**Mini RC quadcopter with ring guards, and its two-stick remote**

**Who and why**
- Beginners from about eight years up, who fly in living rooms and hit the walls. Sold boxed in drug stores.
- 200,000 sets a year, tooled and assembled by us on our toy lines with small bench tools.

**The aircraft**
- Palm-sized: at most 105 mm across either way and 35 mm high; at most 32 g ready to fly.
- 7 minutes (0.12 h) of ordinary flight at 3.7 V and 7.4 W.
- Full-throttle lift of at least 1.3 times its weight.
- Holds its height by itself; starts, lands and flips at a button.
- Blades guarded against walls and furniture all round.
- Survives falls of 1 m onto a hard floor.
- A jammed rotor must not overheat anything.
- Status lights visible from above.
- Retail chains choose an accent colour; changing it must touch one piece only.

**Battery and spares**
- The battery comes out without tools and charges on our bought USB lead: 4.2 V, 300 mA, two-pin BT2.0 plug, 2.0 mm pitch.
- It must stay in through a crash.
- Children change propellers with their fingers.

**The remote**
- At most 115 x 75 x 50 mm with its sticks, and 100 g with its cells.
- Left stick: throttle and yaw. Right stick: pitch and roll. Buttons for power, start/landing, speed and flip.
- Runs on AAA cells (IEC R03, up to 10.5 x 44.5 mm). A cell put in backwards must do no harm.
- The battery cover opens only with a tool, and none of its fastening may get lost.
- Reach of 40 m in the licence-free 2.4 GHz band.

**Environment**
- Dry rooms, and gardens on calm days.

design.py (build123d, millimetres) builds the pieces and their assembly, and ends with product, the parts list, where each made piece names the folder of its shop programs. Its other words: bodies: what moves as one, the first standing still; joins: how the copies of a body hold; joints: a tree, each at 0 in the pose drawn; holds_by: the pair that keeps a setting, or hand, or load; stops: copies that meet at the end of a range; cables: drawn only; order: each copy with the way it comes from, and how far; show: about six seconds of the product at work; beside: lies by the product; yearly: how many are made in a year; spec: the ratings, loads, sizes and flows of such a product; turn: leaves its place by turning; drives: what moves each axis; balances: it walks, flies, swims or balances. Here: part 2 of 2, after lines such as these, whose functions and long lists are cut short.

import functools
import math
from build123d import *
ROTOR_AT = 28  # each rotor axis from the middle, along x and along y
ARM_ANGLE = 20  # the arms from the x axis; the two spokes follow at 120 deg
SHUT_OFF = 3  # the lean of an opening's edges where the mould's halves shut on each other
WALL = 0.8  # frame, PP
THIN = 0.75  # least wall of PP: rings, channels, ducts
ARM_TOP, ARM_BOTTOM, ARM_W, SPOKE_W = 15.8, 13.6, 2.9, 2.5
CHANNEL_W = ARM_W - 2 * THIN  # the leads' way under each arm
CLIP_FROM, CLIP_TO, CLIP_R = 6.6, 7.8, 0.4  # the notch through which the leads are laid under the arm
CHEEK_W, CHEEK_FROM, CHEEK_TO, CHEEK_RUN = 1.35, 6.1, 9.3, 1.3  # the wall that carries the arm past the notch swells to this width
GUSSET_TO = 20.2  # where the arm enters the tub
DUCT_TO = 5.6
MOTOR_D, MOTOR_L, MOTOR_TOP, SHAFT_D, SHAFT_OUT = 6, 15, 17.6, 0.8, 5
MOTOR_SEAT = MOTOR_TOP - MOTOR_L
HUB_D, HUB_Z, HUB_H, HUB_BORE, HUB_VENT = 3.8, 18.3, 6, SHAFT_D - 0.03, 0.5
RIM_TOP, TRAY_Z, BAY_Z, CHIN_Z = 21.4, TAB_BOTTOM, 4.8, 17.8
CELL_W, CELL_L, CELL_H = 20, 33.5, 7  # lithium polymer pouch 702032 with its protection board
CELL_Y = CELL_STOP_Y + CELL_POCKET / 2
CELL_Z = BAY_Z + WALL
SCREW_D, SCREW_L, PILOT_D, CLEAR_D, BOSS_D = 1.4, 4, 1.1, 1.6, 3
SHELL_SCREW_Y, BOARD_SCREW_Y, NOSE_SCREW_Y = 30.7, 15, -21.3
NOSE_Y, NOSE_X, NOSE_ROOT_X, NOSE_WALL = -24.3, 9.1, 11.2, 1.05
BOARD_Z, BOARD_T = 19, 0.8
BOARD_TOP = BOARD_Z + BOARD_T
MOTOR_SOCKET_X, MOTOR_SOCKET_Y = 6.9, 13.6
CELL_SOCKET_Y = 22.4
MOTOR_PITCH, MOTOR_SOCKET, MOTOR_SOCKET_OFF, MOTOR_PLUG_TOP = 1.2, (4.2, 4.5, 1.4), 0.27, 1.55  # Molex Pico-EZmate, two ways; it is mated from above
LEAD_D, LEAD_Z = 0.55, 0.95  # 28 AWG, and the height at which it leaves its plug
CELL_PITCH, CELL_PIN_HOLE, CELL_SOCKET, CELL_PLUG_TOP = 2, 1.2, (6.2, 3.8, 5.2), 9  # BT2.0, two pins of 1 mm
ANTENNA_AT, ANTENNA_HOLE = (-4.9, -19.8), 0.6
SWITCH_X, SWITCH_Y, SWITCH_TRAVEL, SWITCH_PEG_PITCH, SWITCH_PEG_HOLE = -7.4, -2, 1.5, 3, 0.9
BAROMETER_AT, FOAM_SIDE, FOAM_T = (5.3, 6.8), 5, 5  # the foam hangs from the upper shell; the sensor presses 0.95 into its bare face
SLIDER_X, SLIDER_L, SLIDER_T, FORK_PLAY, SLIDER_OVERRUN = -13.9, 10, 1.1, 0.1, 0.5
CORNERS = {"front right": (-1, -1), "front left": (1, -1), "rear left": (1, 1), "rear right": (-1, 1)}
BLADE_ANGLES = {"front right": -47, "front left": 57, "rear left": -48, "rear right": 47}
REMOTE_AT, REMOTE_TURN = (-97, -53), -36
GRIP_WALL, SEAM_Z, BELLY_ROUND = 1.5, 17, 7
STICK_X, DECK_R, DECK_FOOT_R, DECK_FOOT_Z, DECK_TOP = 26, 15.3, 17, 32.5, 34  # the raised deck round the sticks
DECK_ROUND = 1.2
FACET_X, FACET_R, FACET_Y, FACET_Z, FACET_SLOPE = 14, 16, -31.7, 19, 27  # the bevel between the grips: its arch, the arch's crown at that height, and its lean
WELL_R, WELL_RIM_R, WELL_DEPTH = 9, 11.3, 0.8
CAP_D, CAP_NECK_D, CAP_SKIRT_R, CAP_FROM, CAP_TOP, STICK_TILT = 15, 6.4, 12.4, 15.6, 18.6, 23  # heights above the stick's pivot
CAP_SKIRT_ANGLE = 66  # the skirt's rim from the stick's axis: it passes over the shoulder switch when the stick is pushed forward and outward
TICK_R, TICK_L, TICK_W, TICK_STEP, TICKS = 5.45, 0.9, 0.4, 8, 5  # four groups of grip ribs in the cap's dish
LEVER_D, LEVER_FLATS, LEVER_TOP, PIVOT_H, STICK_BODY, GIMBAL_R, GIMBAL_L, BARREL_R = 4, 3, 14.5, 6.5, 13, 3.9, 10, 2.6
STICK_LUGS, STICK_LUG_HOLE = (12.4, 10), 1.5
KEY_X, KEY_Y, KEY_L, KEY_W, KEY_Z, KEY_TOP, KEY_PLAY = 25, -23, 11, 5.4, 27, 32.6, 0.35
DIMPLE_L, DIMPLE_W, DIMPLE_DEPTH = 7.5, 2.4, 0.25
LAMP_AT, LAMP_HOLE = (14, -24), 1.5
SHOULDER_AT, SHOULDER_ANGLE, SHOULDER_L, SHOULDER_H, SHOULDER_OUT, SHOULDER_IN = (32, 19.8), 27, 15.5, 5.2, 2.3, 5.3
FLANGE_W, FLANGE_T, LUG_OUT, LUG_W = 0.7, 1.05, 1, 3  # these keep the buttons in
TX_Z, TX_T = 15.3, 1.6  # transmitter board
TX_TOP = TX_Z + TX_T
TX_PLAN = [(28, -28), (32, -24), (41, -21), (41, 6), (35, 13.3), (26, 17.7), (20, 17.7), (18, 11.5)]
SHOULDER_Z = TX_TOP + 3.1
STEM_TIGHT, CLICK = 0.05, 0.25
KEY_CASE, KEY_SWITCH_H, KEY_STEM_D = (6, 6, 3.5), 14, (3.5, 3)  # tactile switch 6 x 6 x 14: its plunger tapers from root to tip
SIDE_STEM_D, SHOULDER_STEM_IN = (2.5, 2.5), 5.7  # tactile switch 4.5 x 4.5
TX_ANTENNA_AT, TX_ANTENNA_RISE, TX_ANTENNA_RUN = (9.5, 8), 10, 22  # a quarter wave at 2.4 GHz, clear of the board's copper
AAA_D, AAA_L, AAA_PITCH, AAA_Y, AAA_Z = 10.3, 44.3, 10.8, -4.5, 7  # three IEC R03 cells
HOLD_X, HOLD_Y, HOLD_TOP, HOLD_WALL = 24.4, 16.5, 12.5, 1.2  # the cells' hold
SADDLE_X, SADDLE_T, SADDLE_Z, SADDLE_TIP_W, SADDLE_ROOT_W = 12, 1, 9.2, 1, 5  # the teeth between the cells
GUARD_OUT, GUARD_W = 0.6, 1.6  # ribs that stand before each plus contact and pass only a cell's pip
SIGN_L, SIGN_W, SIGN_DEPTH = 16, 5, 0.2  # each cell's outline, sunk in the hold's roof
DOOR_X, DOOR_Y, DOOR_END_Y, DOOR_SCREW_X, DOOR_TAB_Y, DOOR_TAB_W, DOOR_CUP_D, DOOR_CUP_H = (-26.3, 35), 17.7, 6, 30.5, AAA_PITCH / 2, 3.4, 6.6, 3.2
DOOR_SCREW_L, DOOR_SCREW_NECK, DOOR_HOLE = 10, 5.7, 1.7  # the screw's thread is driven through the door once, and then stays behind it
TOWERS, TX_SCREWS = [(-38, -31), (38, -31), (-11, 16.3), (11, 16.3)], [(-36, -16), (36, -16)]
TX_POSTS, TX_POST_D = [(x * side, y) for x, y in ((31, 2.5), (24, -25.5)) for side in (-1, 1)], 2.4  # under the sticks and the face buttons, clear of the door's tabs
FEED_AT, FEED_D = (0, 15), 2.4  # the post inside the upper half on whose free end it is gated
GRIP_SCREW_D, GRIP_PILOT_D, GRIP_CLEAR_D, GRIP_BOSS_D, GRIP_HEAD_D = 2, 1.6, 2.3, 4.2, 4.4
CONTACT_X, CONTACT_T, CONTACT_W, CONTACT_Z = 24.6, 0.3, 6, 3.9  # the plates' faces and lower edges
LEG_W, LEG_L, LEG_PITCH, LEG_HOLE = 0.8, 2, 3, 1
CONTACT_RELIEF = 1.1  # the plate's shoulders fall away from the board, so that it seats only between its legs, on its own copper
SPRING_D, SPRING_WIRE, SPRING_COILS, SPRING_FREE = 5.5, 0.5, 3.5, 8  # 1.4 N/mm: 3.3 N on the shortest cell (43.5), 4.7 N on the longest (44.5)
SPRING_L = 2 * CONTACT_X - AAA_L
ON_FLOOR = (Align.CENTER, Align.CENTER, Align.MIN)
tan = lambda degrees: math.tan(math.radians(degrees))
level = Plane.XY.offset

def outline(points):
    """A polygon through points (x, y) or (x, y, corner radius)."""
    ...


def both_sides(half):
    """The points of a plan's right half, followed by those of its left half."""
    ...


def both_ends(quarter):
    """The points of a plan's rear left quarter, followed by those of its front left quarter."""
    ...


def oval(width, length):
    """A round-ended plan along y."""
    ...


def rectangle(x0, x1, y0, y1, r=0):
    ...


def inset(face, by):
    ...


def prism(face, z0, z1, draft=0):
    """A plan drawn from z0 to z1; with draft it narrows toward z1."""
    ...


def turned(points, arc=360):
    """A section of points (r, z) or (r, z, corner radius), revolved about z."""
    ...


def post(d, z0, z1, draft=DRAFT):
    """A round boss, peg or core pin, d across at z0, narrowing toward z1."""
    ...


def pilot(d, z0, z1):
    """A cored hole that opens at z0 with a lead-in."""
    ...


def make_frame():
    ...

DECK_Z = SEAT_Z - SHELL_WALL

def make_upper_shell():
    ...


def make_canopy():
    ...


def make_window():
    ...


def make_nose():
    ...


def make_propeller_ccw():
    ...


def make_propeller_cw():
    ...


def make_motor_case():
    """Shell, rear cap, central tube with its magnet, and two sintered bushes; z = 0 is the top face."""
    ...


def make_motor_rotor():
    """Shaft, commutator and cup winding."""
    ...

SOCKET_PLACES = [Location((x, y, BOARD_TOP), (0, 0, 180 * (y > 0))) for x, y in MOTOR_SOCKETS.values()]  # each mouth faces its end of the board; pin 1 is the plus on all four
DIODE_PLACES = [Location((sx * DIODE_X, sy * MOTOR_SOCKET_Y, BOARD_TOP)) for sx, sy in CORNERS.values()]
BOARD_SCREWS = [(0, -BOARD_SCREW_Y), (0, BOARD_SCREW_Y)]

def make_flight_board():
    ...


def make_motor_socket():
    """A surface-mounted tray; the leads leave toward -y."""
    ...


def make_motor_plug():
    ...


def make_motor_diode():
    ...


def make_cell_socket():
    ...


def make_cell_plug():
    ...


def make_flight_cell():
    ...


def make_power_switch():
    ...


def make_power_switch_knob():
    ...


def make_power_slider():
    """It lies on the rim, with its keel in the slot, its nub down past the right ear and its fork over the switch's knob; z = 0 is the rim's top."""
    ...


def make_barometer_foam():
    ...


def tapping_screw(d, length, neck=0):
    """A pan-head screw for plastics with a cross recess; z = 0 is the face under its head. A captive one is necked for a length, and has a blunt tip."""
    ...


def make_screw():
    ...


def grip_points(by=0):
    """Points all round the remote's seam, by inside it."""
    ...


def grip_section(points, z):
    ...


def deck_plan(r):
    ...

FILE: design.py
def face_body(by=0):
    """The remote's upper half, by under its skin: it swells from the seam to the raised deck."""
    seam, last, sections = grip_points(by), math.radians(76), []
    spine = [Vector(max(-STICK_X, min(STICK_X, p.X * 0.85)), 0) for p in seam]
    ways = [Vector(p.X - s.X if abs(s.X) == STICK_X else 0, p.Y).normalized() for p, s in zip(seam, spine)]
    foot = [s + way * (DECK_FOOT_R + 0.6 - by * 0.45) for s, way in zip(spine, ways)]
    for k in range(9):
        turn = last * k / 8
        inward = 0.95 * (1 - math.cos(turn)) / (1 - math.cos(last)) + 0.05 * k / 8
        sections.append(grip_section([p + (q - p) * inward for p, q in zip(seam, foot)], SEAM_Z + (DECK_FOOT_Z - by - SEAM_Z) * math.sin(turn) / math.sin(last)))
    with BuildPart() as deck:
        add(prism(deck_plan(DECK_FOOT_R - by * 0.45), DECK_FOOT_Z - by, DECK_TOP - by, math.degrees(math.atan2(DECK_FOOT_R - DECK_R, DECK_TOP - DECK_FOOT_Z))))
        fillet(deck.faces().sort_by(Axis.Z)[-1].edges(), DECK_ROUND)
    with BuildPart() as body:
        loft(sections)
        add(deck.part)
        add(facet(by), mode=Mode.SUBTRACT)
    return body.part


def facet(by):
    """What the bevel between the grips takes away: an arch that widens upward."""
    grown = (DECK_TOP - FACET_Z) * tan(FACET_SLOPE) + by / math.cos(math.radians(FACET_SLOPE))
    arch = outline(both_sides([(FACET_X, FACET_Y, FACET_R), (FACET_X + 30, FACET_Y - 40)]))
    return prism(inset(arch, -grown), DECK_TOP, SEAM_Z - 1, FACET_SLOPE)


def belly_body(by=0):
    """The remote's lower half, by under its skin: it rounds from the seam into a flat bottom."""
    last, sections = math.radians(72), []
    for k in range(7):
        turn = last * k / 6
        inward = 0.93 * (1 - math.cos(turn)) / (1 - math.cos(last)) + 0.07 * k / 6
        sections.append(grip_section(grip_points(by + (BELLY_ROUND - by * 0.55) * inward), SEAM_Z - (SEAM_Z - by) * math.sin(turn) / math.sin(last)))
    with BuildPart() as body:
        loft(sections)
    return body.part


STICKS = [(-STICK_X, 0), (STICK_X, 0)]
KEYS = [(-KEY_X, KEY_Y), (KEY_X, KEY_Y)]
SHOULDERS = [Location((side * SHOULDER_AT[0], SHOULDER_AT[1], SHOULDER_Z), (0, 0, -side * SHOULDER_ANGLE)) * Rotation(X=-90) for side in (-1, 1)]  # z points outward
SPIGOT_Z = SEAM_Z - 1.5
HEAD_SEAT_Z = SPIGOT_Z - GRIP_WALL
DOOR_SEAT_Z = DOOR_CUP_H - HOLD_WALL


def key_plan(by=0):
    return oval(KEY_W - 2 * by, KEY_L - 2 * by).rotate(Axis.Z, 90)


def shoulder_notch(side):
    """The opening for a shoulder button, in the upper half's edge."""
    half = SHOULDER_L / 2 + KEY_PLAY + 0.2
    notch = prism(rectangle(-half, half, -6, 4), SEAM_Z - 1, SHOULDER_Z + SHOULDER_H / 2 + KEY_PLAY, SHUT_OFF)
    return notch.moved(Location((side * SHOULDER_AT[0], SHOULDER_AT[1], 0), (0, 0, -side * SHOULDER_ANGLE)))


def face_openings():
    """Stick wells, key holes and the lamp's hole."""
    well = turned([(0, DECK_TOP - 4), (WELL_R, DECK_TOP - 4), (WELL_R, DECK_TOP - WELL_DEPTH), (WELL_RIM_R, DECK_TOP), (WELL_RIM_R, DECK_TOP + 1), (0, DECK_TOP + 1)])
    key = prism(key_plan(-KEY_PLAY), KEY_Z - 3, DECK_TOP + 1)
    lamp = post(LAMP_HOLE, KEY_Z - 3, DECK_TOP + 1, 0)
    return [*[Pos(p) * well for p in STICKS], *[Pos(p) * key for p in KEYS], Pos(LAMP_AT) * lamp]


@functools.cache
def make_remote_face():
    with BuildPart() as face:
        add(face_body())
        with BuildPart(mode=Mode.SUBTRACT):
            add(face_body(GRIP_WALL))
            with Locations(*TOWERS):
                add(post(GRIP_BOSS_D + 0.5, DECK_TOP, SPIGOT_Z), mode=Mode.SUBTRACT)
        with Locations(*TOWERS):  # the bosses' ends stand in the lower half's towers
            add(post(GRIP_BOSS_D + 0.5, DECK_TOP, SPIGOT_Z).intersect(Pos(Z=SPIGOT_Z) * Solid.make_cylinder(GRIP_BOSS_D, SEAM_Z - SPIGOT_Z)))
            add(pilot(GRIP_PILOT_D, SPIGOT_Z, SPIGOT_Z + 11), mode=Mode.SUBTRACT)
        add(Pos(FEED_AT) * post(FEED_D, DECK_TOP - GRIP_WALL / 2, SPIGOT_Z))
        add([*face_openings(), shoulder_notch(-1), shoulder_notch(1)], mode=Mode.SUBTRACT)
    return face.part


def door_plan(by=0):
    """It narrows toward its screw, and so stays on the flat of the bottom."""
    return inset(Pos(Y=AAA_Y) * outline(both_ends([(DOOR_X[0], DOOR_Y, 2), (-DOOR_X[0], DOOR_Y, 2), (DOOR_X[1], DOOR_END_Y, 2)])), by)


def hold(wall=0):
    """All that opens toward the floor: the cells' hold, the door's rebate and cup, the screws' towers; with wall, the plastic round them too."""
    with BuildPart() as room:
        end = HOLD_X + 1.35 * wall + 0.1  # the end walls are thicker by the contacts' pockets
        add(prism(rectangle(-end, end, AAA_Y - HOLD_Y - wall - 0.1, AAA_Y + HOLD_Y + wall + 0.1, 0.5 + wall), -1, HOLD_TOP + wall, 0.6))
        add(prism(door_plan(-wall - 0.15), -1, GRIP_WALL + wall))
        with Locations((DOOR_SCREW_X, AAA_Y)):
            add(post(DOOR_CUP_D + 0.6 + 2 * wall, -1, DOOR_CUP_H + wall))
        with Locations(*TOWERS):
            add(post(GRIP_HEAD_D + 0.3 + 2 * wall, -1, HEAD_SEAT_Z + wall, 0.6))
    return room.part


CELL_ROWS = [(AAA_Y + row * AAA_PITCH, way) for row, way in ((-1, 1), (0, -1), (1, 1))]  # each cell's place, and the way that its plus points along x
contact_place = lambda y, side: Location((side * CONTACT_X, y, 0), (0, 0, 90 - 90 * side))  # x points into the wall
CONTACTS = [contact_place(y, side) for y, _ in CELL_ROWS for side in (-1, 1)]
PLUS_ENDS, MINUS_ENDS = [[contact_place(y, pole * way) for y, way in CELL_ROWS] for pole in (1, -1)]
POCKET_W = CONTACT_W + 0.4


def contact_pockets():
    """A pocket in the end wall for each plate, whose sill covers the plate's edge, and the opening in the roof through which plate and spring come down."""
    back, roof_z = CONTACT_T + 0.05, HOLD_TOP + HOLD_WALL
    lean, half = (roof_z - CONTACT_Z) * tan(0.6), POCKET_W / 2 + (roof_z - CONTACT_Z) * tan(SHUT_OFF)
    with BuildPart() as pocket:  # the mould shuts on its front and sides; its back, which bears the plate, is nearly upright
        add(prism(rectangle(-1.4, 2, -half, half), roof_z, CONTACT_Z - 0.2, SHUT_OFF))
        add(prism(rectangle(-2, back + lean, -half - 1, half + 1), roof_z, CONTACT_Z - 0.2, 0.6), mode=Mode.INTERSECT)
        add(prism(rectangle(-1.7, back + lean + 0.3, -half - 0.3, half + 0.3), roof_z, roof_z - 0.5, 35))
    opening = prism(rectangle(-SPRING_FREE - 0.5, -1, -POCKET_W / 2, POCKET_W / 2), HOLD_TOP - 0.2, TX_Z)
    return [*[place * pocket.part for place in CONTACTS], *[place * opening for place in MINUS_ENDS]]


def cell_guides():
    """The teeth that keep the cells in their rows, and the ribs that keep a reversed cell off its plus contact."""
    tooth = outline(both_sides([(SADDLE_TIP_W / 2, SADDLE_Z), (SADDLE_ROOT_W / 2, HOLD_TOP)]))
    with BuildPart() as guides:
        for x in (-SADDLE_X, SADDLE_X):
            for y in (AAA_Y - AAA_PITCH / 2, AAA_Y + AAA_PITCH / 2):
                extrude(Pos(x, y) * (Plane.YZ * tooth), SADDLE_T / 2, both=True)
        with Locations(*PLUS_ENDS), GridLocations(0, POCKET_W + GUARD_W - 0.3, 1, 2):  # the pockets trim their inner faces
            add(prism(rectangle(-GUARD_OUT - 0.05, 0.3, -GUARD_W / 2, GUARD_W / 2), HOLD_TOP, CONTACT_Z + 0.5, 0.6))
    return guides.part


def cell_signs():
    sign = outline(both_ends([(-SIGN_L / 2, SIGN_W / 2), (SIGN_L / 2, SIGN_W / 2), (SIGN_L / 2, SIGN_W / 5), (SIGN_L / 2 + 1.5, SIGN_W / 5)]))
    return [Location((0, y, 0), (0, 0, 90 - 90 * way)) * prism(sign, HOLD_TOP, HOLD_TOP + SIGN_DEPTH) for y, way in CELL_ROWS]


def tab_slots():
    """The openings over the bottom's edge that take the door's tabs."""
    return [prism(rectangle(DOOR_X[0] - 3, -HOLD_X + 1, AAA_Y + y - DOOR_TAB_W / 2 - 0.3, AAA_Y + y + DOOR_TAB_W / 2 + 0.3), GRIP_WALL, DOOR_CUP_H + 0.3) for y in (-DOOR_TAB_Y, DOOR_TAB_Y)]


@functools.cache
def make_remote_belly():
    with BuildPart() as belly:
        add(belly_body())
        with BuildPart(mode=Mode.SUBTRACT):
            add(belly_body(GRIP_WALL))
            add(hold(HOLD_WALL), mode=Mode.SUBTRACT)
            with Locations(*TOWERS):
                add(post(GRIP_HEAD_D + 2 * HOLD_WALL - 0.05, HEAD_SEAT_Z, SEAM_Z), mode=Mode.SUBTRACT)
            with Locations(*TX_SCREWS):
                add(post(GRIP_BOSS_D + 0.2, 0, TX_Z, 0.6), mode=Mode.SUBTRACT)
            with Locations(*TX_POSTS):
                add(post(TX_POST_D, 0, TX_Z, 0.6), mode=Mode.SUBTRACT)
        with Locations(*TX_SCREWS):
            add(pilot(GRIP_PILOT_D, TX_Z, GRIP_WALL + 0.5), mode=Mode.SUBTRACT)
        with Locations((DOOR_SCREW_X, AAA_Y)):
            add(post(GRIP_BOSS_D + 0.2, DOOR_CUP_H + 0.5, DOOR_SEAT_Z + DOOR_SCREW_L + 1.7))
        add(hold(), mode=Mode.SUBTRACT)
        add(cell_guides())
        with Locations((DOOR_SCREW_X, AAA_Y)):  # the undone screw's thread has room before the pilot hole
            add(pilot(GRIP_CLEAR_D, DOOR_CUP_H, DOOR_SEAT_Z + DOOR_SCREW_NECK), mode=Mode.SUBTRACT)
            add(pilot(GRIP_PILOT_D, DOOR_SEAT_Z + DOOR_SCREW_NECK, DOOR_SEAT_Z + DOOR_SCREW_L + 0.6), mode=Mode.SUBTRACT)
        with Locations(*TOWERS):
            add(post(GRIP_CLEAR_D, HEAD_SEAT_Z, SPIGOT_Z, 0), mode=Mode.SUBTRACT)
            add(pilot(GRIP_BOSS_D + 0.3, SEAM_Z, SPIGOT_Z), mode=Mode.SUBTRACT)
        add([*contact_pockets(), *cell_signs(), *tab_slots()], mode=Mode.SUBTRACT)
    return belly.part


def make_battery_door():
    with BuildPart() as door:
        add(prism(door_plan(0.05), 0, GRIP_WALL))
        for y in (AAA_Y - DOOR_TAB_Y, AAA_Y + DOOR_TAB_Y):
            tab = outline([(DOOR_X[0] + 1.1, GRIP_WALL), (DOOR_X[0] + 1.1, GRIP_WALL + 1.3), (DOOR_X[0] - 1.7, GRIP_WALL + 1.3), (DOOR_X[0] - 1.7, GRIP_WALL + 0.5), (DOOR_X[0] - 0.9, GRIP_WALL + 0.15),
                           (DOOR_X[0] + 0.05, GRIP_WALL + 0.15), (DOOR_X[0] + 0.05, GRIP_WALL)])
            extrude(Plane.XZ.offset(-y) * tab, DOOR_TAB_W / 2, both=True)
        with Locations((DOOR_SCREW_X, AAA_Y)):
            add(post(DOOR_CUP_D, GRIP_WALL, DOOR_CUP_H))
            add(post(GRIP_HEAD_D, 0, DOOR_SEAT_Z), mode=Mode.SUBTRACT)
            Hole(DOOR_HOLE / 2)
    return door.part


def lever_end(z0, z1, tight=0):
    """The stick lever's end: round, with two flats."""
    with BuildPart() as end:
        with BuildSketch(level(z0)):
            Circle((LEVER_D - tight) / 2)
            Rectangle(LEVER_D, LEVER_FLATS - tight, mode=Mode.INTERSECT)
        extrude(amount=z1 - z0)
    return end.part


def cap_body():
    """The stick cap's skirt, neck and dished head; z = 0 is the stick's pivot."""
    on = lambda r, degrees: (r * math.sin(math.radians(degrees)), r * math.cos(math.radians(degrees)))
    outer, inner, neck, head = CAP_SKIRT_R, CAP_SKIRT_R - 1.1, CAP_NECK_D / 2, CAP_D / 2
    at_neck = lambda r: (neck, math.sqrt(r * r - neck * neck))
    rim = on(outer, CAP_SKIRT_ANGLE)
    inner_rim = (math.sqrt(inner**2 - rim[1] ** 2), rim[1])
    with BuildPart() as cap:
        with BuildSketch(Plane.XZ):
            with BuildLine():
                ThreePointArc(rim, on(outer, 40), at_neck(outer))
                Polyline(at_neck(outer), (neck, CAP_FROM - 0.6), (head - 0.7, CAP_FROM))
                ThreePointArc((head - 0.7, CAP_FROM), (head, CAP_FROM + 1.4), (head - 0.9, CAP_TOP))
                Line((head - 0.9, CAP_TOP), (head - 1.5, CAP_TOP))
                TangentArc((0, CAP_TOP - 1.2), (head - 1.5, CAP_TOP), tangent=(1, 0))
                Polyline((0, CAP_TOP - 1.2), (0, inner - 2.5), (neck - 0.1, inner - 2.5), at_neck(inner))
                ThreePointArc(at_neck(inner), on(inner, 40), inner_rim)
                Line(inner_rim, rim)
            make_face()
        revolve(axis=Axis.Z)
    return cap.part


def make_stick_cap():
    with BuildPart() as cap:
        add(cap_body())
        add(lever_end(0, LEVER_TOP, 0.05), mode=Mode.SUBTRACT)
        chamfer(cap.faces().filter_by(Plane.XY).sort_by(Axis.Z)[1].inner_wires()[0].edges(), 0.3)
        for middle in (30, 120, 210, 300):
            with PolarLocations(TICK_R, TICKS, middle - TICK_STEP * (TICKS - 1) / 2, TICK_STEP * TICKS):
                add(prism(rectangle(-TICK_L / 2, TICK_L / 2, -TICK_W / 2, TICK_W / 2), CAP_TOP - 0.6, CAP_TOP + 0.05, 3))
    return cap.part


def lever_room(width):
    """The fan that a stick's lever sweeps along x, width across."""
    reach = (LEVER_D / 2) / math.cos(math.radians(STICK_TILT))
    with BuildPart() as room:
        extrude(Plane.XZ * outline(both_sides([(reach, 0), (reach + 6 * tan(STICK_TILT), 6)])), width / 2, both=True)
    return room.part


def make_stick_module():
    """Frame, centring springs and two potentiometers."""
    half = STICK_BODY / 2
    with BuildPart() as module:
        add(prism(rectangle(-half, half, -half, half, 1.5), -PIVOT_H, 4))
        for turn in (180, 270):
            pot = outline([(-4.7, -PIVOT_H), (4.7, -PIVOT_H), (4.7, 3.6, 3.8), (-4.7, 3.6, 3.8)])
            extrude((Plane.YZ.offset(half) * pot).rotate(Axis.Z, turn), 3, dir=Vector(1, 0, 0).rotate(Axis.Z, turn))
        add(prism(rectangle(1 - half, half - 1, -STICK_BODY, STICK_BODY), -PIVOT_H, 0.8 - PIVOT_H), mode=Mode.SUBTRACT)  # it stands on two rails
        with GridLocations(*STICK_LUGS, 2, 2):
            add(prism(rectangle(-0.25, 0.25, -0.5, 0.5), -PIVOT_H, -PIVOT_H - TX_T - 0.8))
        Cylinder(GIMBAL_R + 0.04, GIMBAL_L + 0.1, rotation=(0, 90, 0), mode=Mode.SUBTRACT)
        add(lever_room(GIMBAL_L + 0.1).rotate(Axis.Z, 90), mode=Mode.SUBTRACT)
    return module.part


def make_stick_gimbal():
    with BuildPart() as gimbal:
        Cylinder(GIMBAL_R, GIMBAL_L, rotation=(0, 90, 0))
        Cylinder(BARREL_R + 0.04, LEVER_D + 0.2, rotation=(90, 0, 0), mode=Mode.SUBTRACT)
        add(lever_room(LEVER_D + 0.2), mode=Mode.SUBTRACT)
    return gimbal.part


def make_stick_lever():
    with BuildPart() as lever:
        Cylinder(BARREL_R, LEVER_D + 0.1, rotation=(90, 0, 0))
        Cylinder(LEVER_D / 2, 7, align=ON_FLOOR)
        add(lever_end(7, LEVER_TOP))
    return lever.part


def make_face_button():
    """An oblong cap with a dimple on top; z = 0 is its lower edge."""
    height = KEY_TOP - KEY_Z
    with BuildPart() as button:
        add(prism(key_plan(), 0, height, 1))
        fillet(button.faces().sort_by(Axis.Z)[-1].edges(), 0.7)
        add(prism(oval(DIMPLE_W, DIMPLE_L).rotate(Axis.Z, 90), height, height - DIMPLE_DEPTH, 45), mode=Mode.SUBTRACT)
        add(prism(key_plan(-FLANGE_W), 0, FLANGE_T))
        with BuildPart(mode=Mode.SUBTRACT):
            add(prism(key_plan(1), 0, height - 1.2, 1))
            add(prism(rectangle(-KEY_STEM_D[1] / 2 - 1.2, KEY_STEM_D[1] / 2 + 1.2, -KEY_W, KEY_W), height, 0, 1), mode=Mode.SUBTRACT)
        add(stem_seat(KEY_STEM_D, KEY_SWITCH_H - KEY_CASE[2], TX_TOP + KEY_SWITCH_H - KEY_Z), mode=Mode.SUBTRACT)
    return button.part


def stem_seat(stem_d, stem_l, depth):
    """A cap's bore, tight on the last depth of a plunger of diameters (root, tip) and that length."""
    root, tip = stem_d
    r = lambda z: (tip + (root - tip) * (depth - z) / stem_l - STEM_TIGHT) / 2
    return turned([(0, 0), (r(0) + 0.2, 0), (r(0.3), 0.3), (r(depth), depth), (0, depth)])


def make_shoulder_button():
    """A bowed cap with three grip ribs; z = 0 is its open back."""
    height, half = SHOULDER_IN + SHOULDER_OUT, SHOULDER_L / 2
    bow = lambda drop: Plane.XZ * Pos(0, height - drop - 26) * Face(Wire.make_circle(26))
    with BuildPart() as button:
        add(prism(rectangle(-half, half, -SHOULDER_H / 2, SHOULDER_H / 2, 1.2), 0, height + 1, 1))
        with BuildPart(mode=Mode.INTERSECT):
            extrude(bow(0.3), SHOULDER_H, both=True)
            for x in (-half + 1.6, 0, half - 1.6):
                with Locations(Location((x, 0, height - 0.7 - x * x / 52), (90, 0, 0))):
                    Cylinder(0.7, 2 * SHOULDER_H)
        add(prism(rectangle(-half - LUG_OUT, half + LUG_OUT, -LUG_W / 2, LUG_W / 2), 0, FLANGE_T))
        with BuildPart(mode=Mode.SUBTRACT):
            add(prism(rectangle(-half + 1.15, half - 1.15, -SHOULDER_H / 2 + 1.15, SHOULDER_H / 2 - 1.15, 0.4), 0, height - 2.4, 1))
            add(prism(rectangle(-SIDE_STEM_D[1] / 2 - 1, SIDE_STEM_D[1] / 2 + 1, -SHOULDER_H, SHOULDER_H), height, 0, 1), mode=Mode.SUBTRACT)
        add(stem_seat(SIDE_STEM_D, SIDE_STEM_TOP - SIDE_CASE[2], SHOULDER_STEM_IN), mode=Mode.SUBTRACT)
    return button.part


def push_case(size, stem_d):
    """A tactile switch's case, with the room in which its plunger's collar runs."""
    height, collar = size[2], stem_d[0] / 2 + 0.5
    with BuildPart() as case:
        Box(*size, align=ON_FLOOR)
        add(prism(rectangle(-collar, collar, -collar, collar), height - 1.2 - CLICK, height - 0.5), mode=Mode.SUBTRACT)
        add(post(stem_d[0] + 0.1, height - 0.5, height, 0), mode=Mode.SUBTRACT)
    return case.part


def push_stem(size, stem_d, top):
    height, (root, tip), collar = size[2], stem_d, stem_d[0] / 2 + 0.45
    with BuildPart() as stem:
        add(prism(rectangle(-collar, collar, -collar, collar), height - 1.2, height - 0.5))
        add(turned([(0, height - 0.5), (root / 2, height - 0.5), (root / 2, height), (tip / 2, top), (0, top)]))
    return stem.part


SIDE_CASE = (4.5, 4.5, 3)  # tactile switch 4.5 x 4.5
SIDE_BACK = SHOULDER_IN + 0.6 + SIDE_CASE[2]  # from the seam's outline to the back of a shoulder switch
SIDE_STEM_TOP = SIDE_BACK - SHOULDER_IN + SHOULDER_STEM_IN


def make_face_switch():
    return push_case(KEY_CASE, KEY_STEM_D)


def make_face_switch_stem():
    return push_stem(KEY_CASE, KEY_STEM_D, KEY_SWITCH_H)


def make_shoulder_switch():
    """The square case on its bracket's foot, which stands on the board toward +y.."""
    width, height, depth = SIDE_CASE
    with BuildPart() as switch:
        add(push_case(SIDE_CASE, SIDE_STEM_D))
        add(prism(rectangle(-width / 2, width / 2, height / 2, SHOULDER_Z - TX_TOP), 0, depth))
    return switch.part


def make_shoulder_switch_stem():
    return push_stem(SIDE_CASE, SIDE_STEM_D, SIDE_STEM_TOP)


def transmitter_board_plan():
    return outline(both_sides([(x, y, 1.5) for x, y in TX_PLAN]))


CONTACT_LEGS = [[tuple((place * Pos(CONTACT_T / 2, side * LEG_PITCH / 2)).position)[:2] for side in (-1, 1)] for place in CONTACTS]


def make_transmitter_board():
    with BuildPart() as board:
        extrude(transmitter_board_plan(), TX_T)
        with Locations(*TX_SCREWS):
            Hole(GRIP_CLEAR_D / 2)
        with Locations(*STICKS), GridLocations(*STICK_LUGS, 2, 2):
            Hole(STICK_LUG_HOLE / 2)
        with Locations(*[leg for legs in CONTACT_LEGS for leg in legs]):
            Hole(LEG_HOLE / 2)
        with Locations(TX_ANTENNA_AT):
            Hole(ANTENNA_HOLE / 2)
    return board.part


def contact_outline():
    """The contact seen from the cell, as (y, z, corner radius)."""
    outer, inner, top = (LEG_PITCH + LEG_W) / 2, (LEG_PITCH - LEG_W) / 2, TX_Z + LEG_L
    return both_sides([(CONTACT_W / 2, CONTACT_Z, 0.8), (CONTACT_W / 2, TX_Z - CONTACT_RELIEF, 0.3), (outer, TX_Z, 0.15), (outer, top, 0.3), (inner, top, 0.3), (inner, TX_Z, 0.15)])


def make_cell_contact():
    """A flat plate that hangs from the transmitter board on two legs and bears on the hold's wall; x = 0 is its face toward the cell."""
    with BuildPart() as contact:
        extrude(Plane.YZ * outline(contact_outline()), CONTACT_T, dir=(1, 0, 0))
    return contact.part


def make_cell_spring():
    """The coil on each minus contact, as fitted. In a drop it closes solid against the wall, without a set."""
    with BuildPart() as spring:
        Cylinder(SPRING_D / 2, SPRING_L, align=ON_FLOOR)
        Hole(SPRING_D / 2 - SPRING_WIRE)
    return spring.part


def make_aaa_cell():
    r = AAA_D / 2
    with BuildPart() as cell:
        add(turned([(0, 0), (r, 0, 0.4), (r, AAA_L - 1.2, 0.4), (1.85, AAA_L - 1.2), (1.85, AAA_L, 0.2), (0, AAA_L)]))
    return cell.part


def make_remote_screw():
    return tapping_screw(GRIP_SCREW_D, 6)


def make_door_screw():
    return tapping_screw(GRIP_SCREW_D, DOOR_SCREW_L, DOOR_SCREW_NECK)


# ---------------------------------------------------------------- places
HANDS = {"front right": 1, "front left": -1, "rear left": 1, "rear right": -1}  # 1: anticlockwise from above
REMOTE = Location((*REMOTE_AT, 0), (0, 0, REMOTE_TURN))
UPSIDE_DOWN = Rotation(X=180)
PIVOT_Z = TX_TOP + PIVOT_H
SLIDER_Y = SWITCH_TRAVEL / 2  # switched on
xyz = lambda v: [round(c, 3) for c in v]
on_remote = lambda *p: xyz((REMOTE * Pos(*p)).position)
remote_way = lambda *v: xyz(Vector(*v).rotate(Axis.Z, REMOTE_TURN))
outward = lambda k, sign=1: xyz((REMOTE * SHOULDERS[k]).z_axis.direction * sign)


def rotor_place(name, z, turn=None):
    sx, sy = CORNERS[name]
    return Location((sx * ROTOR_AT, sy * ROTOR_AT, z), (0, 0, BLADE_ANGLES[name] if turn is None else turn))


if __name__ == "__main__":
    motor_case, motor_rotor, motor_socket, motor_plug, motor_diode = make_motor_case(), make_motor_rotor(), make_motor_socket(), make_motor_plug(), make_motor_diode()
    propeller_cw, screw, remote_screw, contact, aaa_cell = make_propeller_cw(), make_screw(), make_remote_screw(), make_cell_contact(), make_aaa_cell()
    stick_module, stick_gimbal, stick_lever, stick_cap, face_button = make_stick_module(), make_stick_gimbal(), make_stick_lever(), make_stick_cap(), make_face_button()
    shoulder_switch, shoulder_stem, shoulder_button = make_shoulder_switch(), make_shoulder_switch_stem(), make_shoulder_button()
    face_switch, face_stem, cell_spring = make_face_switch(), make_face_switch_stem(), make_cell_spring()
    assembly = Compound(children=[
        Location() * make_frame(),  # Frame-1
        Location() * make_upper_shell(),  # Upper shell-1
        Location() * make_canopy(),  # Canopy-1
        Location() * make_window(),  # Window-1
        Location() * make_nose(),  # Nose-1
        *[rotor_place(name, MOTOR_TOP, 0) * motor_case for name in CORNERS],  # Motor case
        *[rotor_place(name, MOTOR_TOP) * motor_rotor for name in CORNERS],  # Motor rotor
        *[rotor_place(name, HUB_Z) * make_propeller_ccw() for name in CORNERS if HANDS[name] > 0],  # Propeller CCW
        *[rotor_place(name, HUB_Z) * propeller_cw for name in CORNERS if HANDS[name] < 0],  # Propeller CW
        Location((0, 0, BOARD_Z)) * make_flight_board(),  # Flight board-1
        *[place * motor_socket for place in SOCKET_PLACES],  # Motor socket
        *[place * motor_plug for place in SOCKET_PLACES],  # Motor plug
        *[place * motor_diode for place in DIODE_PLACES],  # Motor diode
        Location((0, CELL_SOCKET_Y, BOARD_Z)) * UPSIDE_DOWN * make_cell_socket(),  # Cell socket-1
        Location((0, CELL_SOCKET_Y, BOARD_Z)) * UPSIDE_DOWN * make_cell_plug(),  # Cell plug-1

        Location((0, CELL_Y, CELL_Z)) * make_flight_cell(),  # Flight cell-1
        Location((SWITCH_X, SWITCH_Y, BOARD_TOP)) * make_power_switch(),  # Power switch-1
        Location((SWITCH_X, SWITCH_Y + SLIDER_Y, BOARD_TOP)) * make_power_switch_knob(),  # Power switch knob-1
        Location((SLIDER_X, SLIDER_Y, RIM_TOP)) * make_power_slider(),  # Power slider-1
        Location((*BAROMETER_AT, DECK_Z - FOAM_T)) * make_barometer_foam(),  # Barometer foam-1
        *[Location((x, y, BOARD_TOP)) * screw for x, y in BOARD_SCREWS],  # Screw
        Location((0, NOSE_SCREW_Y, TRAY_Z - NOSE_WALL - 0.1)) * UPSIDE_DOWN * screw,  # Screw-3
        *[Location((0, y, CHIN_Z)) * UPSIDE_DOWN * screw for y in (-SHELL_SCREW_Y, SHELL_SCREW_Y)],  # Screw
        REMOTE * make_remote_belly(),  # Remote belly-1
        REMOTE * make_remote_face(),  # Remote face-1
        REMOTE * make_battery_door(),  # Battery door-1
        REMOTE * Location((0, 0, TX_Z)) * make_transmitter_board(),  # Transmitter board-1
        *[REMOTE * place * contact for place in CONTACTS],  # Cell contact
        *[REMOTE * place * Location((0, 0, AAA_Z), (0, -90, 0)) * cell_spring for place in MINUS_ENDS],  # Cell spring
        *[REMOTE * place * Location((-AAA_L, 0, AAA_Z), (0, 90, 0)) * aaa_cell for place in PLUS_ENDS],  # AAA cell
        *[REMOTE * Location((x, y, PIVOT_Z)) * stick_module for x, y in STICKS],  # Stick module
        *[REMOTE * Location((x, y, PIVOT_Z)) * stick_gimbal for x, y in STICKS],  # Stick gimbal
        *[REMOTE * Location((x, y, PIVOT_Z)) * stick_lever for x, y in STICKS],  # Stick lever
        *[REMOTE * Location((x, y, PIVOT_Z)) * stick_cap for x, y in STICKS],  # Stick cap
        *[REMOTE * Location((x, y, TX_TOP)) * face_switch for x, y in KEYS],  # Face switch
        *[REMOTE * Location((x, y, TX_TOP)) * face_stem for x, y in KEYS],  # Face switch stem
        *[REMOTE * Location((x, y, KEY_Z)) * face_button for x, y in KEYS],  # Face button
        *[REMOTE * place * Location((0, 0, -SIDE_BACK)) * shoulder_switch for place in SHOULDERS],  # Shoulder switch
        *[REMOTE * place * Location((0, 0, -SIDE_BACK)) * shoulder_stem for place in SHOULDERS],  # Shoulder switch stem
        *[REMOTE * place * Location((0, 0, -SHOULDER_IN)) * shoulder_button for place in SHOULDERS],  # Shoulder button
        *[REMOTE * Location((x, y, TX_TOP)) * remote_screw for x, y in TX_SCREWS],  # Remote screw
        *[REMOTE * Location((x, y, HEAD_SEAT_Z)) * UPSIDE_DOWN * remote_screw for x, y in TOWERS],  # Remote screw
        REMOTE * Location((DOOR_SCREW_X, AAA_Y, DOOR_SEAT_Z)) * UPSIDE_DOWN * make_door_screw(),  # Door screw-1
    ])


# ---------------------------------------------------------------- product
def motor_lead(name, pole):
    """One lead: out of the rear cap, up the pod's duct, past the cheek, under the arm, up beside the board and level into its plug. pole 1 is the plus, on pin 1."""
    sx, sy = CORNERS[name]
    side = pole * sx * sy  # 1: the plug's outer pin
    apart, bend, under_web = LEAD_D + 0.04, 3 * LEAD_D, ARM_TOP - THIN - LEAD_D / 2 - 0.03
    aside, rise, turn_z = side * apart / 2, DUCT_TO - THIN - 0.75, WALL + 0.4 + bend
    stacked_y, stacked_z = 0.38 - CHANNEL_W / 2, under_web - apart * (side < 0)
    arch_z = stacked_z + 0.55
    along_arm = [((rise - 2 * bend + 0.05, aside, MOTOR_SEAT), (0.22, 0, -1)), ((rise - bend, aside, turn_z - bend), (1, 0, 0)), ((rise, aside, turn_z), (0, 0, 1)),
                 ((rise, aside, arch_z - bend), (0, 0, 1)), ((rise + bend, stacked_y, arch_z), (1, -0.1 * (side > 0), 0)), ((CLIP_TO + 0.1, stacked_y, stacked_z), (1, 0, 0)),
                 ((CHEEK_TO, stacked_y, stacked_z), (1, 0, 0)), ((CHEEK_TO + 2 + 0.8 * (side < 0), aside, under_web), (1, 0, 0)), ((GUSSET_TO + 0.1, aside, under_web), (1, 0, 0)),
                 ((GUSSET_TO + 0.1 + bend, aside, under_web + bend), (0, 0, 1))]
    flip = lambda v: Vector(-sx * v.X, -sy * v.Y, v.Z)
    turn = lambda v: Vector(v).rotate(Axis.Z, ARM_ANGLE)
    way = [(turn(p) - Vector(ROTOR_AT, ROTOR_AT), turn(d)) for p, d in along_arm]
    riser_x, riser_y, level_z = -7.35 - side * 0.35, way[-1][0].Y, BOARD_TOP + LEAD_Z
    mouth_y = MOTOR_SOCKET_Y + MOTOR_SOCKET_OFF + MOTOR_SOCKET[1] / 2 - 0.5
    way += [((riser_x, riser_y, level_z - bend), (0, 0, 1)), ((riser_x, riser_y + bend, level_z), (0, 1, 0)), ((-MOTOR_SOCKET_X - side * MOTOR_PITCH / 2, -mouth_y, level_z), (0, 1, 0))]
    return [["frame", xyz(flip(Vector(p))), xyz(flip(Vector(d).normalized()))] for p, d in way]


def remote_antenna():
    x, y = TX_ANTENNA_AT
    top, bend = TX_TOP + TX_ANTENNA_RISE, 2
    way = [((x, y, TX_TOP), (0, 0, 1)), ((x, y, top - bend), (0, 0, 1)), ((x - bend, y, top), (-1, 0, 0)), ((x - TX_ANTENNA_RUN, y, top), (-1, 0, 0))]
    return [["frame", on_remote(*p), remote_way(*d)] for p, d in way]


def cell_lead(side):
    """One lead: past the plug and round a loop under the tail, which gives the slack to pull the plug."""
    foot, bend = BOARD_Z - CELL_PLUG_TOP, 3.7
    way = [((4.2, CELL_Y + CELL_L / 2, foot + 2), (0, 1, 0)), ((4.2, CELL_SOCKET_Y + bend, foot + 2), (0, 1, 0)), ((3.4, CELL_SOCKET_Y + 2 * bend, foot + 2 - bend), (-0.3, 0, -1)),
           ((2, CELL_SOCKET_Y + bend, foot + 2 - 2 * bend), (-0.3, -1, 0)), ((CELL_PITCH / 2, CELL_SOCKET_Y, foot + 2 - bend), (0, 0, 1)), ((CELL_PITCH / 2, CELL_SOCKET_Y, foot), (0, 0, 1))]
    return [["frame", xyz((side * x, y, z)), xyz(Vector(side * dx, dy, dz).normalized())] for (x, y, z), (dx, dy, dz) in way]


def made(folder, material, finish, **more):
    return {"folder": folder, "material": material, "finish": finish, **more}


def copies(name, *numbers):
    return [f"{name}-{n}" for n in numbers]


BLACK, GREY, BLADE_GREY, REMOTE_GREY = "#2c2c2e plastic", "#444547 plastic", "#505153 plastic", "#4a4b4d plastic"
MOTOR = "coreless brushed DC motor 615, 3.7 V 0.85 A, 0.8 ohm, 63000 rpm unloaded, shaft 0.8, two sintered bushes, with leads"
SLIDE_SWITCH, STICK = "slide switch PCM12 with detent, 6 V 0.3 A", "two-axis thumb stick, 2 x 10 k, spring-centred"
KEY, SIDE = "tactile switch 6 x 6 x 14, plunger 3.5, 12 V 50 mA", "tactile switch 4.5 x 4.5, side-pushed, plunger 2.5, 12 V 50 mA"
PROPELLERS = dict(zip(CORNERS, ["Propeller CCW-1", "Propeller CW-1", "Propeller CCW-2", "Propeller CW-2"]))
ROTORS = [(k + 1, name) for k, name in enumerate(CORNERS)]
SIDES = [(1, "left"), (2, "right")]
BUTTONS = [  # name, cap, stem, case, place, way in
    ("start button", "Face button-1", "Face switch stem-1", "Face switch-1", on_remote(*KEYS[0], KEY_Z), [0, 0, -1]),
    ("power button", "Face button-2", "Face switch stem-2", "Face switch-2", on_remote(*KEYS[1], KEY_Z), [0, 0, -1]),
    ("speed button", "Shoulder button-1", "Shoulder switch stem-1", "Shoulder switch-1", xyz((REMOTE * SHOULDERS[0]).position), outward(0, -1)),
    ("flip button", "Shoulder button-2", "Shoulder switch stem-2", "Shoulder switch-2", xyz((REMOTE * SHOULDERS[1]).position), outward(1, -1)),
]
SPRUNG = [(f"Cell spring-{k + 1}", f"Cell contact-{2 * k + 1 + (way < 0)}") for k, (_, way) in enumerate(CELL_ROWS)]
UP, DOWN = {"from": [0, 0, 1], "travel": 30}, {"from": [0, 0, -1], "travel": 30}
FLIGHT = [
    ("throttle stick", (3, 3, 3, 3)),  # climb
    ("pitch stick", (2, 2, 4, 4)),  # forward: the rear pair runs faster
    ("roll stick", (2, 4, 4, 2)),  # to the right: the left pair does
    ("yaw stick", (4, 2, 4, 2)),  # turn to the right: the anticlockwise pair does
    (None, (1, 1, 1, 1)),  # land
]


def flight():
    turned_by = [0] * len(CORNERS)
    for pushed, turns in FLIGHT:
        turned_by = [before + 360 * more for before, more in zip(turned_by, turns)]
        sticks = {stick: STICK_TILT * (stick == pushed) for stick, _ in FLIGHT if stick}
        yield {"move": {**sticks, **{f"{name} rotor": HANDS[name] * angle for name, angle in zip(CORNERS, turned_by)}}, "seconds": 1.1, "steady": bool(pushed)}


product = {
    "name": "Mini RC quadcopter with ring guards, and its remote",
    "yearly": 200000,
    "pieces": {
        "Frame": made("frame", "PP", BLACK),
        "Upper shell": made("upper_shell", "ABS", GREY),
        "Canopy": made("canopy", "ABS", "#e81c20 plastic", set=True),
        "Window": made("window", "PC", "#5a5b5e plastic"),  # smoked: the lamps shine through it
        "Nose": made("nose", "ABS", BLACK),
        "Propeller CCW": made("propeller_ccw", "PA6", BLADE_GREY),
        "Propeller CW": made("propeller_cw", "PA6", BLADE_GREY),
        "Power slider": made("power_slider", "ABS", BLACK),
        "Flight board": made("flight_board", "FR4", "green"),
        "Barometer foam": made("barometer_foam", "foam", "black foam"),
        "Motor case": {"bought": MOTOR, "finish": "chrome", "material": "steel", "grams": 1.4},
        "Motor rotor": {"bought": MOTOR, "finish": "steel", "material": "steel", "grams": 0.35},
        "Motor socket": {"bought": "Molex Pico-EZmate header 78171-0002, 2 ways, 1.2 mm, 3 A", "finish": "white plastic", "material": "PA6", "grams": 0.06},
        "Motor plug": {"bought": "Molex Pico-EZmate plug 78172-0002, 2 ways, 1.2 mm, 3 A on 28 AWG", "finish": "white plastic", "material": "PA6", "grams": 0.04},
        "Motor diode": {"bought": "Schottky diode 1N5819HW, SOD-123, 40 V 1 A", "finish": "black plastic", "grams": 0.01},
        "Cell socket": {"bought": "BT2.0 battery connector, male, 2 ways, 2.0 mm, 9 A", "finish": "white plastic", "material": "PA6", "grams": 0.15},
        "Cell plug": {"bought": "BT2.0 battery connector, female, 2 ways, 2.0 mm, 9 A", "finish": "white plastic", "material": "PA6", "grams": 0.12},
        "Flight cell": {"bought": "lithium polymer pouch cell 702032, 3.7 V 300 mAh 20C (40C in bursts), with a protection board that cuts off by its own thermistor too",
                        "finish": "aluminium", "grams": 7.5},
        "Power switch": {"bought": SLIDE_SWITCH, "finish": "steel", "grams": 0.06},
        "Power switch knob": {"bought": SLIDE_SWITCH, "finish": "black plastic", "grams": 0.01},
        "Screw": {"bought": f"TAPPING {SCREW_D}x{SCREW_L}"},
        "Remote belly": made("remote_belly", "ABS", REMOTE_GREY),
        "Remote face": made("remote_face", "ABS", REMOTE_GREY),
        "Battery door": made("battery_door", "ABS", REMOTE_GREY),
        "Stick cap": made("stick_cap", "ABS", "#5e5f62 plastic"),
        "Face button": made("face_button", "ABS", "#5e5f62 plastic"),
        "Shoulder button": made("shoulder_button", "ABS", "#5e5f62 plastic"),
        "Transmitter board": made("transmitter_board", "FR4", "green"),
        "Cell contact": made("cell_contact", "brass C260", "nickel"),
        "Cell spring": made("cell_spring", "spring steel", "nickel"),
        "AAA cell": {"bought": "CELL AAA", "grams": 11.5},
        # The potentiometers' pins and the push switches' legs stand in holes of the board, and are not drawn
        "Stick module": {"bought": STICK, "finish": "steel", "grams": 3.3},
        "Stick gimbal": {"bought": STICK, "finish": "white plastic", "grams": 0.3},
        "Stick lever": {"bought": STICK, "finish": "black plastic", "grams": 0.4},
        "Face switch": {"bought": KEY, "finish": "black plastic", "grams": 0.3},
        "Face switch stem": {"bought": KEY, "finish": "black plastic", "grams": 0.12},
        "Shoulder switch": {"bought": SIDE, "finish": "black plastic", "grams": 0.2},
        "Shoulder switch stem": {"bought": SIDE, "finish": "black plastic", "grams": 0.03},
        "Remote screw": {"bought": f"TAPPING {GRIP_SCREW_D}x6"},
        "Door screw": {"bought": f"captive pan-head screw for plastics {GRIP_SCREW_D} x {DOOR_SCREW_L}, necked", "finish": "zinc steel", "material": "steel", "grams": 0.25,
                       "threads": [{"male": True, "d": GRIP_SCREW_D, "pitch": -0.8, "from": [0, 0, -DOOR_SCREW_NECK], "to": [0, 0, -DOOR_SCREW_L]}]},
    },
    "bodies": {
        "frame": ["Frame-1"],
        **{f"{name} rotor": [f"Motor rotor-{k}", PROPELLERS[name]] for k, name in ROTORS},
        "power slider": ["Power slider-1", "Power switch knob-1"],
        **{f"{side} gimbal": [f"Stick gimbal-{k}"] for k, side in SIDES},
        **{f"{side} stick": [f"Stick lever-{k}", f"Stick cap-{k}"] for k, side in SIDES},
        **{name: [cap, stem] for name, cap, stem, *_ in BUTTONS},
    },
    "joins": [
        *[[f"Motor case-{k}", "Frame-1", "press"] for k, _ in ROTORS],
        *[[f"Motor rotor-{k}", PROPELLERS[name], "press"] for k, name in ROTORS],
        *[[f"Motor socket-{k}", "Flight board-1", "solder"] for k, _ in ROTORS],
        *[[f"Motor diode-{k}", "Flight board-1", "solder"] for k, _ in ROTORS],
        *[[f"Motor plug-{k}", f"Motor socket-{k}", "press"] for k, _ in ROTORS],  # all plugs hold by their contacts' grip and a friction lock
        ["Cell socket-1", "Flight board-1", "solder"], ["Cell plug-1", "Cell socket-1", "press"], ["Power switch-1", "Flight board-1", "solder"],
        ["Barometer foam-1", "Upper shell-1", "glue"],  # only its top is self-adhesive: the sensor breathes through the open cells
        ["Flight cell-1", "Frame-1", "snap"],
        ["Canopy-1", "Upper shell-1", "stake"], ["Window-1", "Canopy-1", "glue"],
        *[[copy, "Transmitter board-1", "solder"] for copy in (*copies("Cell contact", *range(1, 7)), *copies("Stick module", 1, 2), *[button[3] for button in BUTTONS])],
        *[[spring, plate, "solder"] for spring, plate in SPRUNG],
        *[[f"Stick lever-{k}", f"Stick cap-{k}", "press"] for k, _ in SIDES],
        *[[stem, cap, "press"] for _, cap, stem, *_ in BUTTONS],
    ],
    "joints": [
        *[{"name": f"{name} rotor", "type": "hinge", "on": "frame", "moves": f"{name} rotor", "at": xyz(rotor_place(name, MOTOR_TOP).position), "axis": [0, 0, 1]} for name in CORNERS],
        {"name": "power slider", "type": "slide", "on": "frame", "moves": "power slider", "at": [SLIDER_X, SLIDER_Y, RIM_TOP], "axis": [0, 1, 0], "range": [-SWITCH_TRAVEL, 0],
         "holds_by": ["Power switch knob-1", "Power switch-1"]},
        # Sticks and buttons spring back inside their bought units.
        *[{"name": name, "type": "hinge", "on": "frame", "moves": f"{side} gimbal", "at": on_remote(*STICKS[k - 1], PIVOT_Z), "axis": remote_way(-1, 0, 0),
           "range": [-STICK_TILT, STICK_TILT], "holds_by": "hand"} for (k, side), name in zip(SIDES, ("throttle stick", "pitch stick"))],
        *[{"name": name, "type": "hinge", "on": f"{side} gimbal", "moves": f"{side} stick", "at": on_remote(*STICKS[k - 1], PIVOT_Z), "axis": remote_way(0, 1, 0),
           "range": [-STICK_TILT, STICK_TILT], "holds_by": "hand"} for (k, side), name in zip(SIDES, ("yaw stick", "roll stick"))],
        *[{"name": name, "type": "slide", "on": "frame", "moves": name, "at": at, "axis": way, "range": [0, CLICK], "holds_by": "hand"} for name, *_, at, way in BUTTONS],
    ],
    "stops": [
        *[{"joint": "power slider", "at": end, "between": ["Power switch knob-1", "Power switch-1"]} for end in (-SWITCH_TRAVEL, 0)],  # a harder push lands on the slot's end
        *[{"joint": name, "at": end, "between": [stem, case]} for name, _, stem, case, *_ in BUTTONS for end in (0, CLICK)],
    ],
    # Direct drive, 0.55 mN m an amp, 0.12 A of it for friction; winding, fuse, switch and leads make 1.05 ohm.
    "drives": [{"joint": f"{name} rotor", "by": [f"Motor case-{k}", f"Motor rotor-{k}"], "rated": 0.0004, "peak": 0.0016, "speed": 40000 * 6, "brake": False} for k, name in ROTORS],
    "balances": True,
    # Aircraft rails:
    #   VBAT, 3.7 V from the flight cell (0.15 ohm; 6 A lasting, 12 A in bursts) over two 24 AWG leads and the BT2.0 plug J1 (9 A): 2 A in flight, 3.3 to 3.9 A at full throttle,
    #     and 10 A for an instant if all four motors stall on a full cell.
    #   +3V0, 3.0 V and 40 mA from the regulator U4 (300 mA), behind the power switch SW1, which carries nothing else, for processor U1, radio U2, gyro and accelerometer U3, barometer U5 and lamps.
    # Motors: front right on Q1, F1 and J2; front left on Q2, F2 and J3; rear left on Q3, F3 and J4; rear right on Q4, F4 and J5; two 28 AWG leads each, through the pod's duct and under the arm.
    #   A jammed motor draws 3.1 A (3.5 A on a full cell); its switch (5.7 A), plug and leads (3 A lasting) bear that for the second or two until its resettable fuse (holds 1.1 A, trips at 2.2 A) opens.
    #   Diodes D1 to D4 (1 A) each lie across a motor and its fuse, so that the current runs on between the switch's pulses, 200,000 a second, and the fuse carries all of it.
    #   J2 to J5 have one pin-out: 1 is VBAT, 2 the switched minus. Clockwise motors have red and blue leads, the others white and black.
    #   There are no brakes or encoders: the loop closes on U3 (I2C) and U5 (I2C).
    # Stopping: with SW1 off the gates are pulled low and all four motors stop; the cell's protection board opens on a short, on a flat or overcharged cell, and on heat, with no third lead.
    #   Landing (start button, lost link, low cell) and cutting the motors after a crash are left to the firmware, which is no part of this design.
    # Charging: the cell comes out, and its plug goes on the set's bought USB charging lead (5 V in; 300 mA, ending at 4.2 V), which lies in the box with the spare cell and is not drawn.
    # Remote rails: 4.5 V from three AAA cells over six contacts and three springs, through a guard diode and a 0.2 A resettable fuse to a 3.0 V regulator (30 mA) for processor, radio,
    #   sticks, lamp and buzzer. The power button enables the regulator, the processor keeps it on, and a second push switches it off.
    "cables": [
        *[{"d": LEAD_D, "finish": f"{colour} plastic", "through": motor_lead(name, pole)}
          for name in CORNERS for pole, colour in zip((1, -1), ("white", "black") if HANDS[name] > 0 else ("red", "blue"))],
        {"d": 1.2, "finish": "red rubber", "through": cell_lead(1)},
        {"d": 1.2, "finish": "black rubber", "through": cell_lead(-1)},
        {"d": 0.5, "finish": "white plastic", "through": [  # the antenna, a quarter wave at 2.4 GHz
            ["frame", [*ANTENNA_AT, BOARD_TOP], [0, 0, 1]], ["frame", [ANTENNA_AT[0] + 2, ANTENNA_AT[1] + 2, BOARD_TOP + 3], [0.7, 0.7, 0]],
            ["frame", [-1.2, -12, BOARD_TOP + 3.6], [0, 1, 0]], ["frame", [-1.2, 8, BOARD_TOP + 3.6], [0, 1, 0]]]},
        {"d": 0.5, "finish": "white plastic", "through": remote_antenna()},
    ],
    "order": [
        {"put": ["Frame-1"]},
        *[{"put": [f"Motor case-{k}", f"Motor rotor-{k}"], **UP} for k, _ in ROTORS],
        {"group": "flight board", "steps": [
            {"put": ["Flight board-1"]}, {"put": ["Power switch-1", "Power switch knob-1"], **UP}, {"put": copies("Motor socket", 1, 2, 3, 4), **UP},
            {"put": copies("Motor diode", 1, 2, 3, 4), **UP},
            {"put": ["Cell socket-1"], **DOWN}]},
        {"put": ["@flight board"], **UP},
        {"put": copies("Screw", 1, 2), **UP},
        {"put": copies("Motor plug", 1, 2, 3, 4), **UP},
        {"put": ["Power slider-1"], **UP},
        {"put": ["Nose-1"], **DOWN},
        {"put": ["Screw-3"], **DOWN},
        {"group": "top", "steps": [{"put": ["Upper shell-1"]}, {"put": ["Canopy-1"], **UP}, {"put": ["Window-1"], **UP}, {"put": ["Barometer foam-1"], **DOWN}]},
        {"put": ["@top"], **UP},
        {"put": copies("Screw", 4, 5), **DOWN},
        {"put": list(PROPELLERS.values()), **UP},
        {"put": ["Flight cell-1"], "from": [0, 1, 0], "travel": 65},
        {"put": ["Cell plug-1"], **DOWN},
        {"group": "transmitter", "steps": [
            {"put": ["Transmitter board-1"]},
            *[{"put": [f"Stick module-{k}", f"Stick gimbal-{k}", f"Stick lever-{k}"], **UP} for k, _ in SIDES],
            *[{"put": [case, stem], **UP} for _, _, stem, case, *_ in BUTTONS],
            {"put": copies("Cell contact", *range(1, 7)), **DOWN},
            {"put": [spring for spring, _ in SPRUNG], **DOWN},
            *[{"put": [cap], "from": [-c for c in way], "travel": 20} for _, cap, *_, way in BUTTONS],
            {"put": copies("Stick cap", 1, 2), **UP}]},
        {"group": "remote", "steps": [
            {"put": ["Remote belly-1"]}, {"put": ["@transmitter"], **UP}, {"put": copies("Remote screw", 1, 2), **UP},
            {"put": ["Remote face-1"], **UP}, {"put": copies("Remote screw", 3, 4, 5, 6), **DOWN},
            *[{"put": [f"AAA cell-{k}"], "path": [remote_way(-0.5 * way, 0, 0), [0, 0, -20]]} for k, (_, way) in enumerate(CELL_ROWS, 1)],  # each is pushed against its spring
            {"put": ["Battery door-1"], "turn": {"at": on_remote(DOOR_X[0], AAA_Y, GRIP_WALL), "axis": remote_way(0, 1, 0), "angle": 6}, "path": [remote_way(1.9, 0, -0.2), [0, 0, -20]]},
            {"put": ["Door screw-1"], **DOWN}]},
        {"put": ["@remote"], "from": [0, 0, 1], "travel": 50},
    ],
    "show": [
        {"move": {"power button": CLICK}, "seconds": 0.2},
        {"light": True, "seconds": 0.1},
        {"move": {"power button": 0, "start button": CLICK}, "seconds": 0.2},
        {"move": {"start button": 0}, "seconds": 0.2},
        *flight(),
    ],
    "beside": ["Remote belly-1"],
    "spec": {"grams": 28 + 90, "volts": 3.7, "watts": 7.4, "run_hours": 0.12},
}
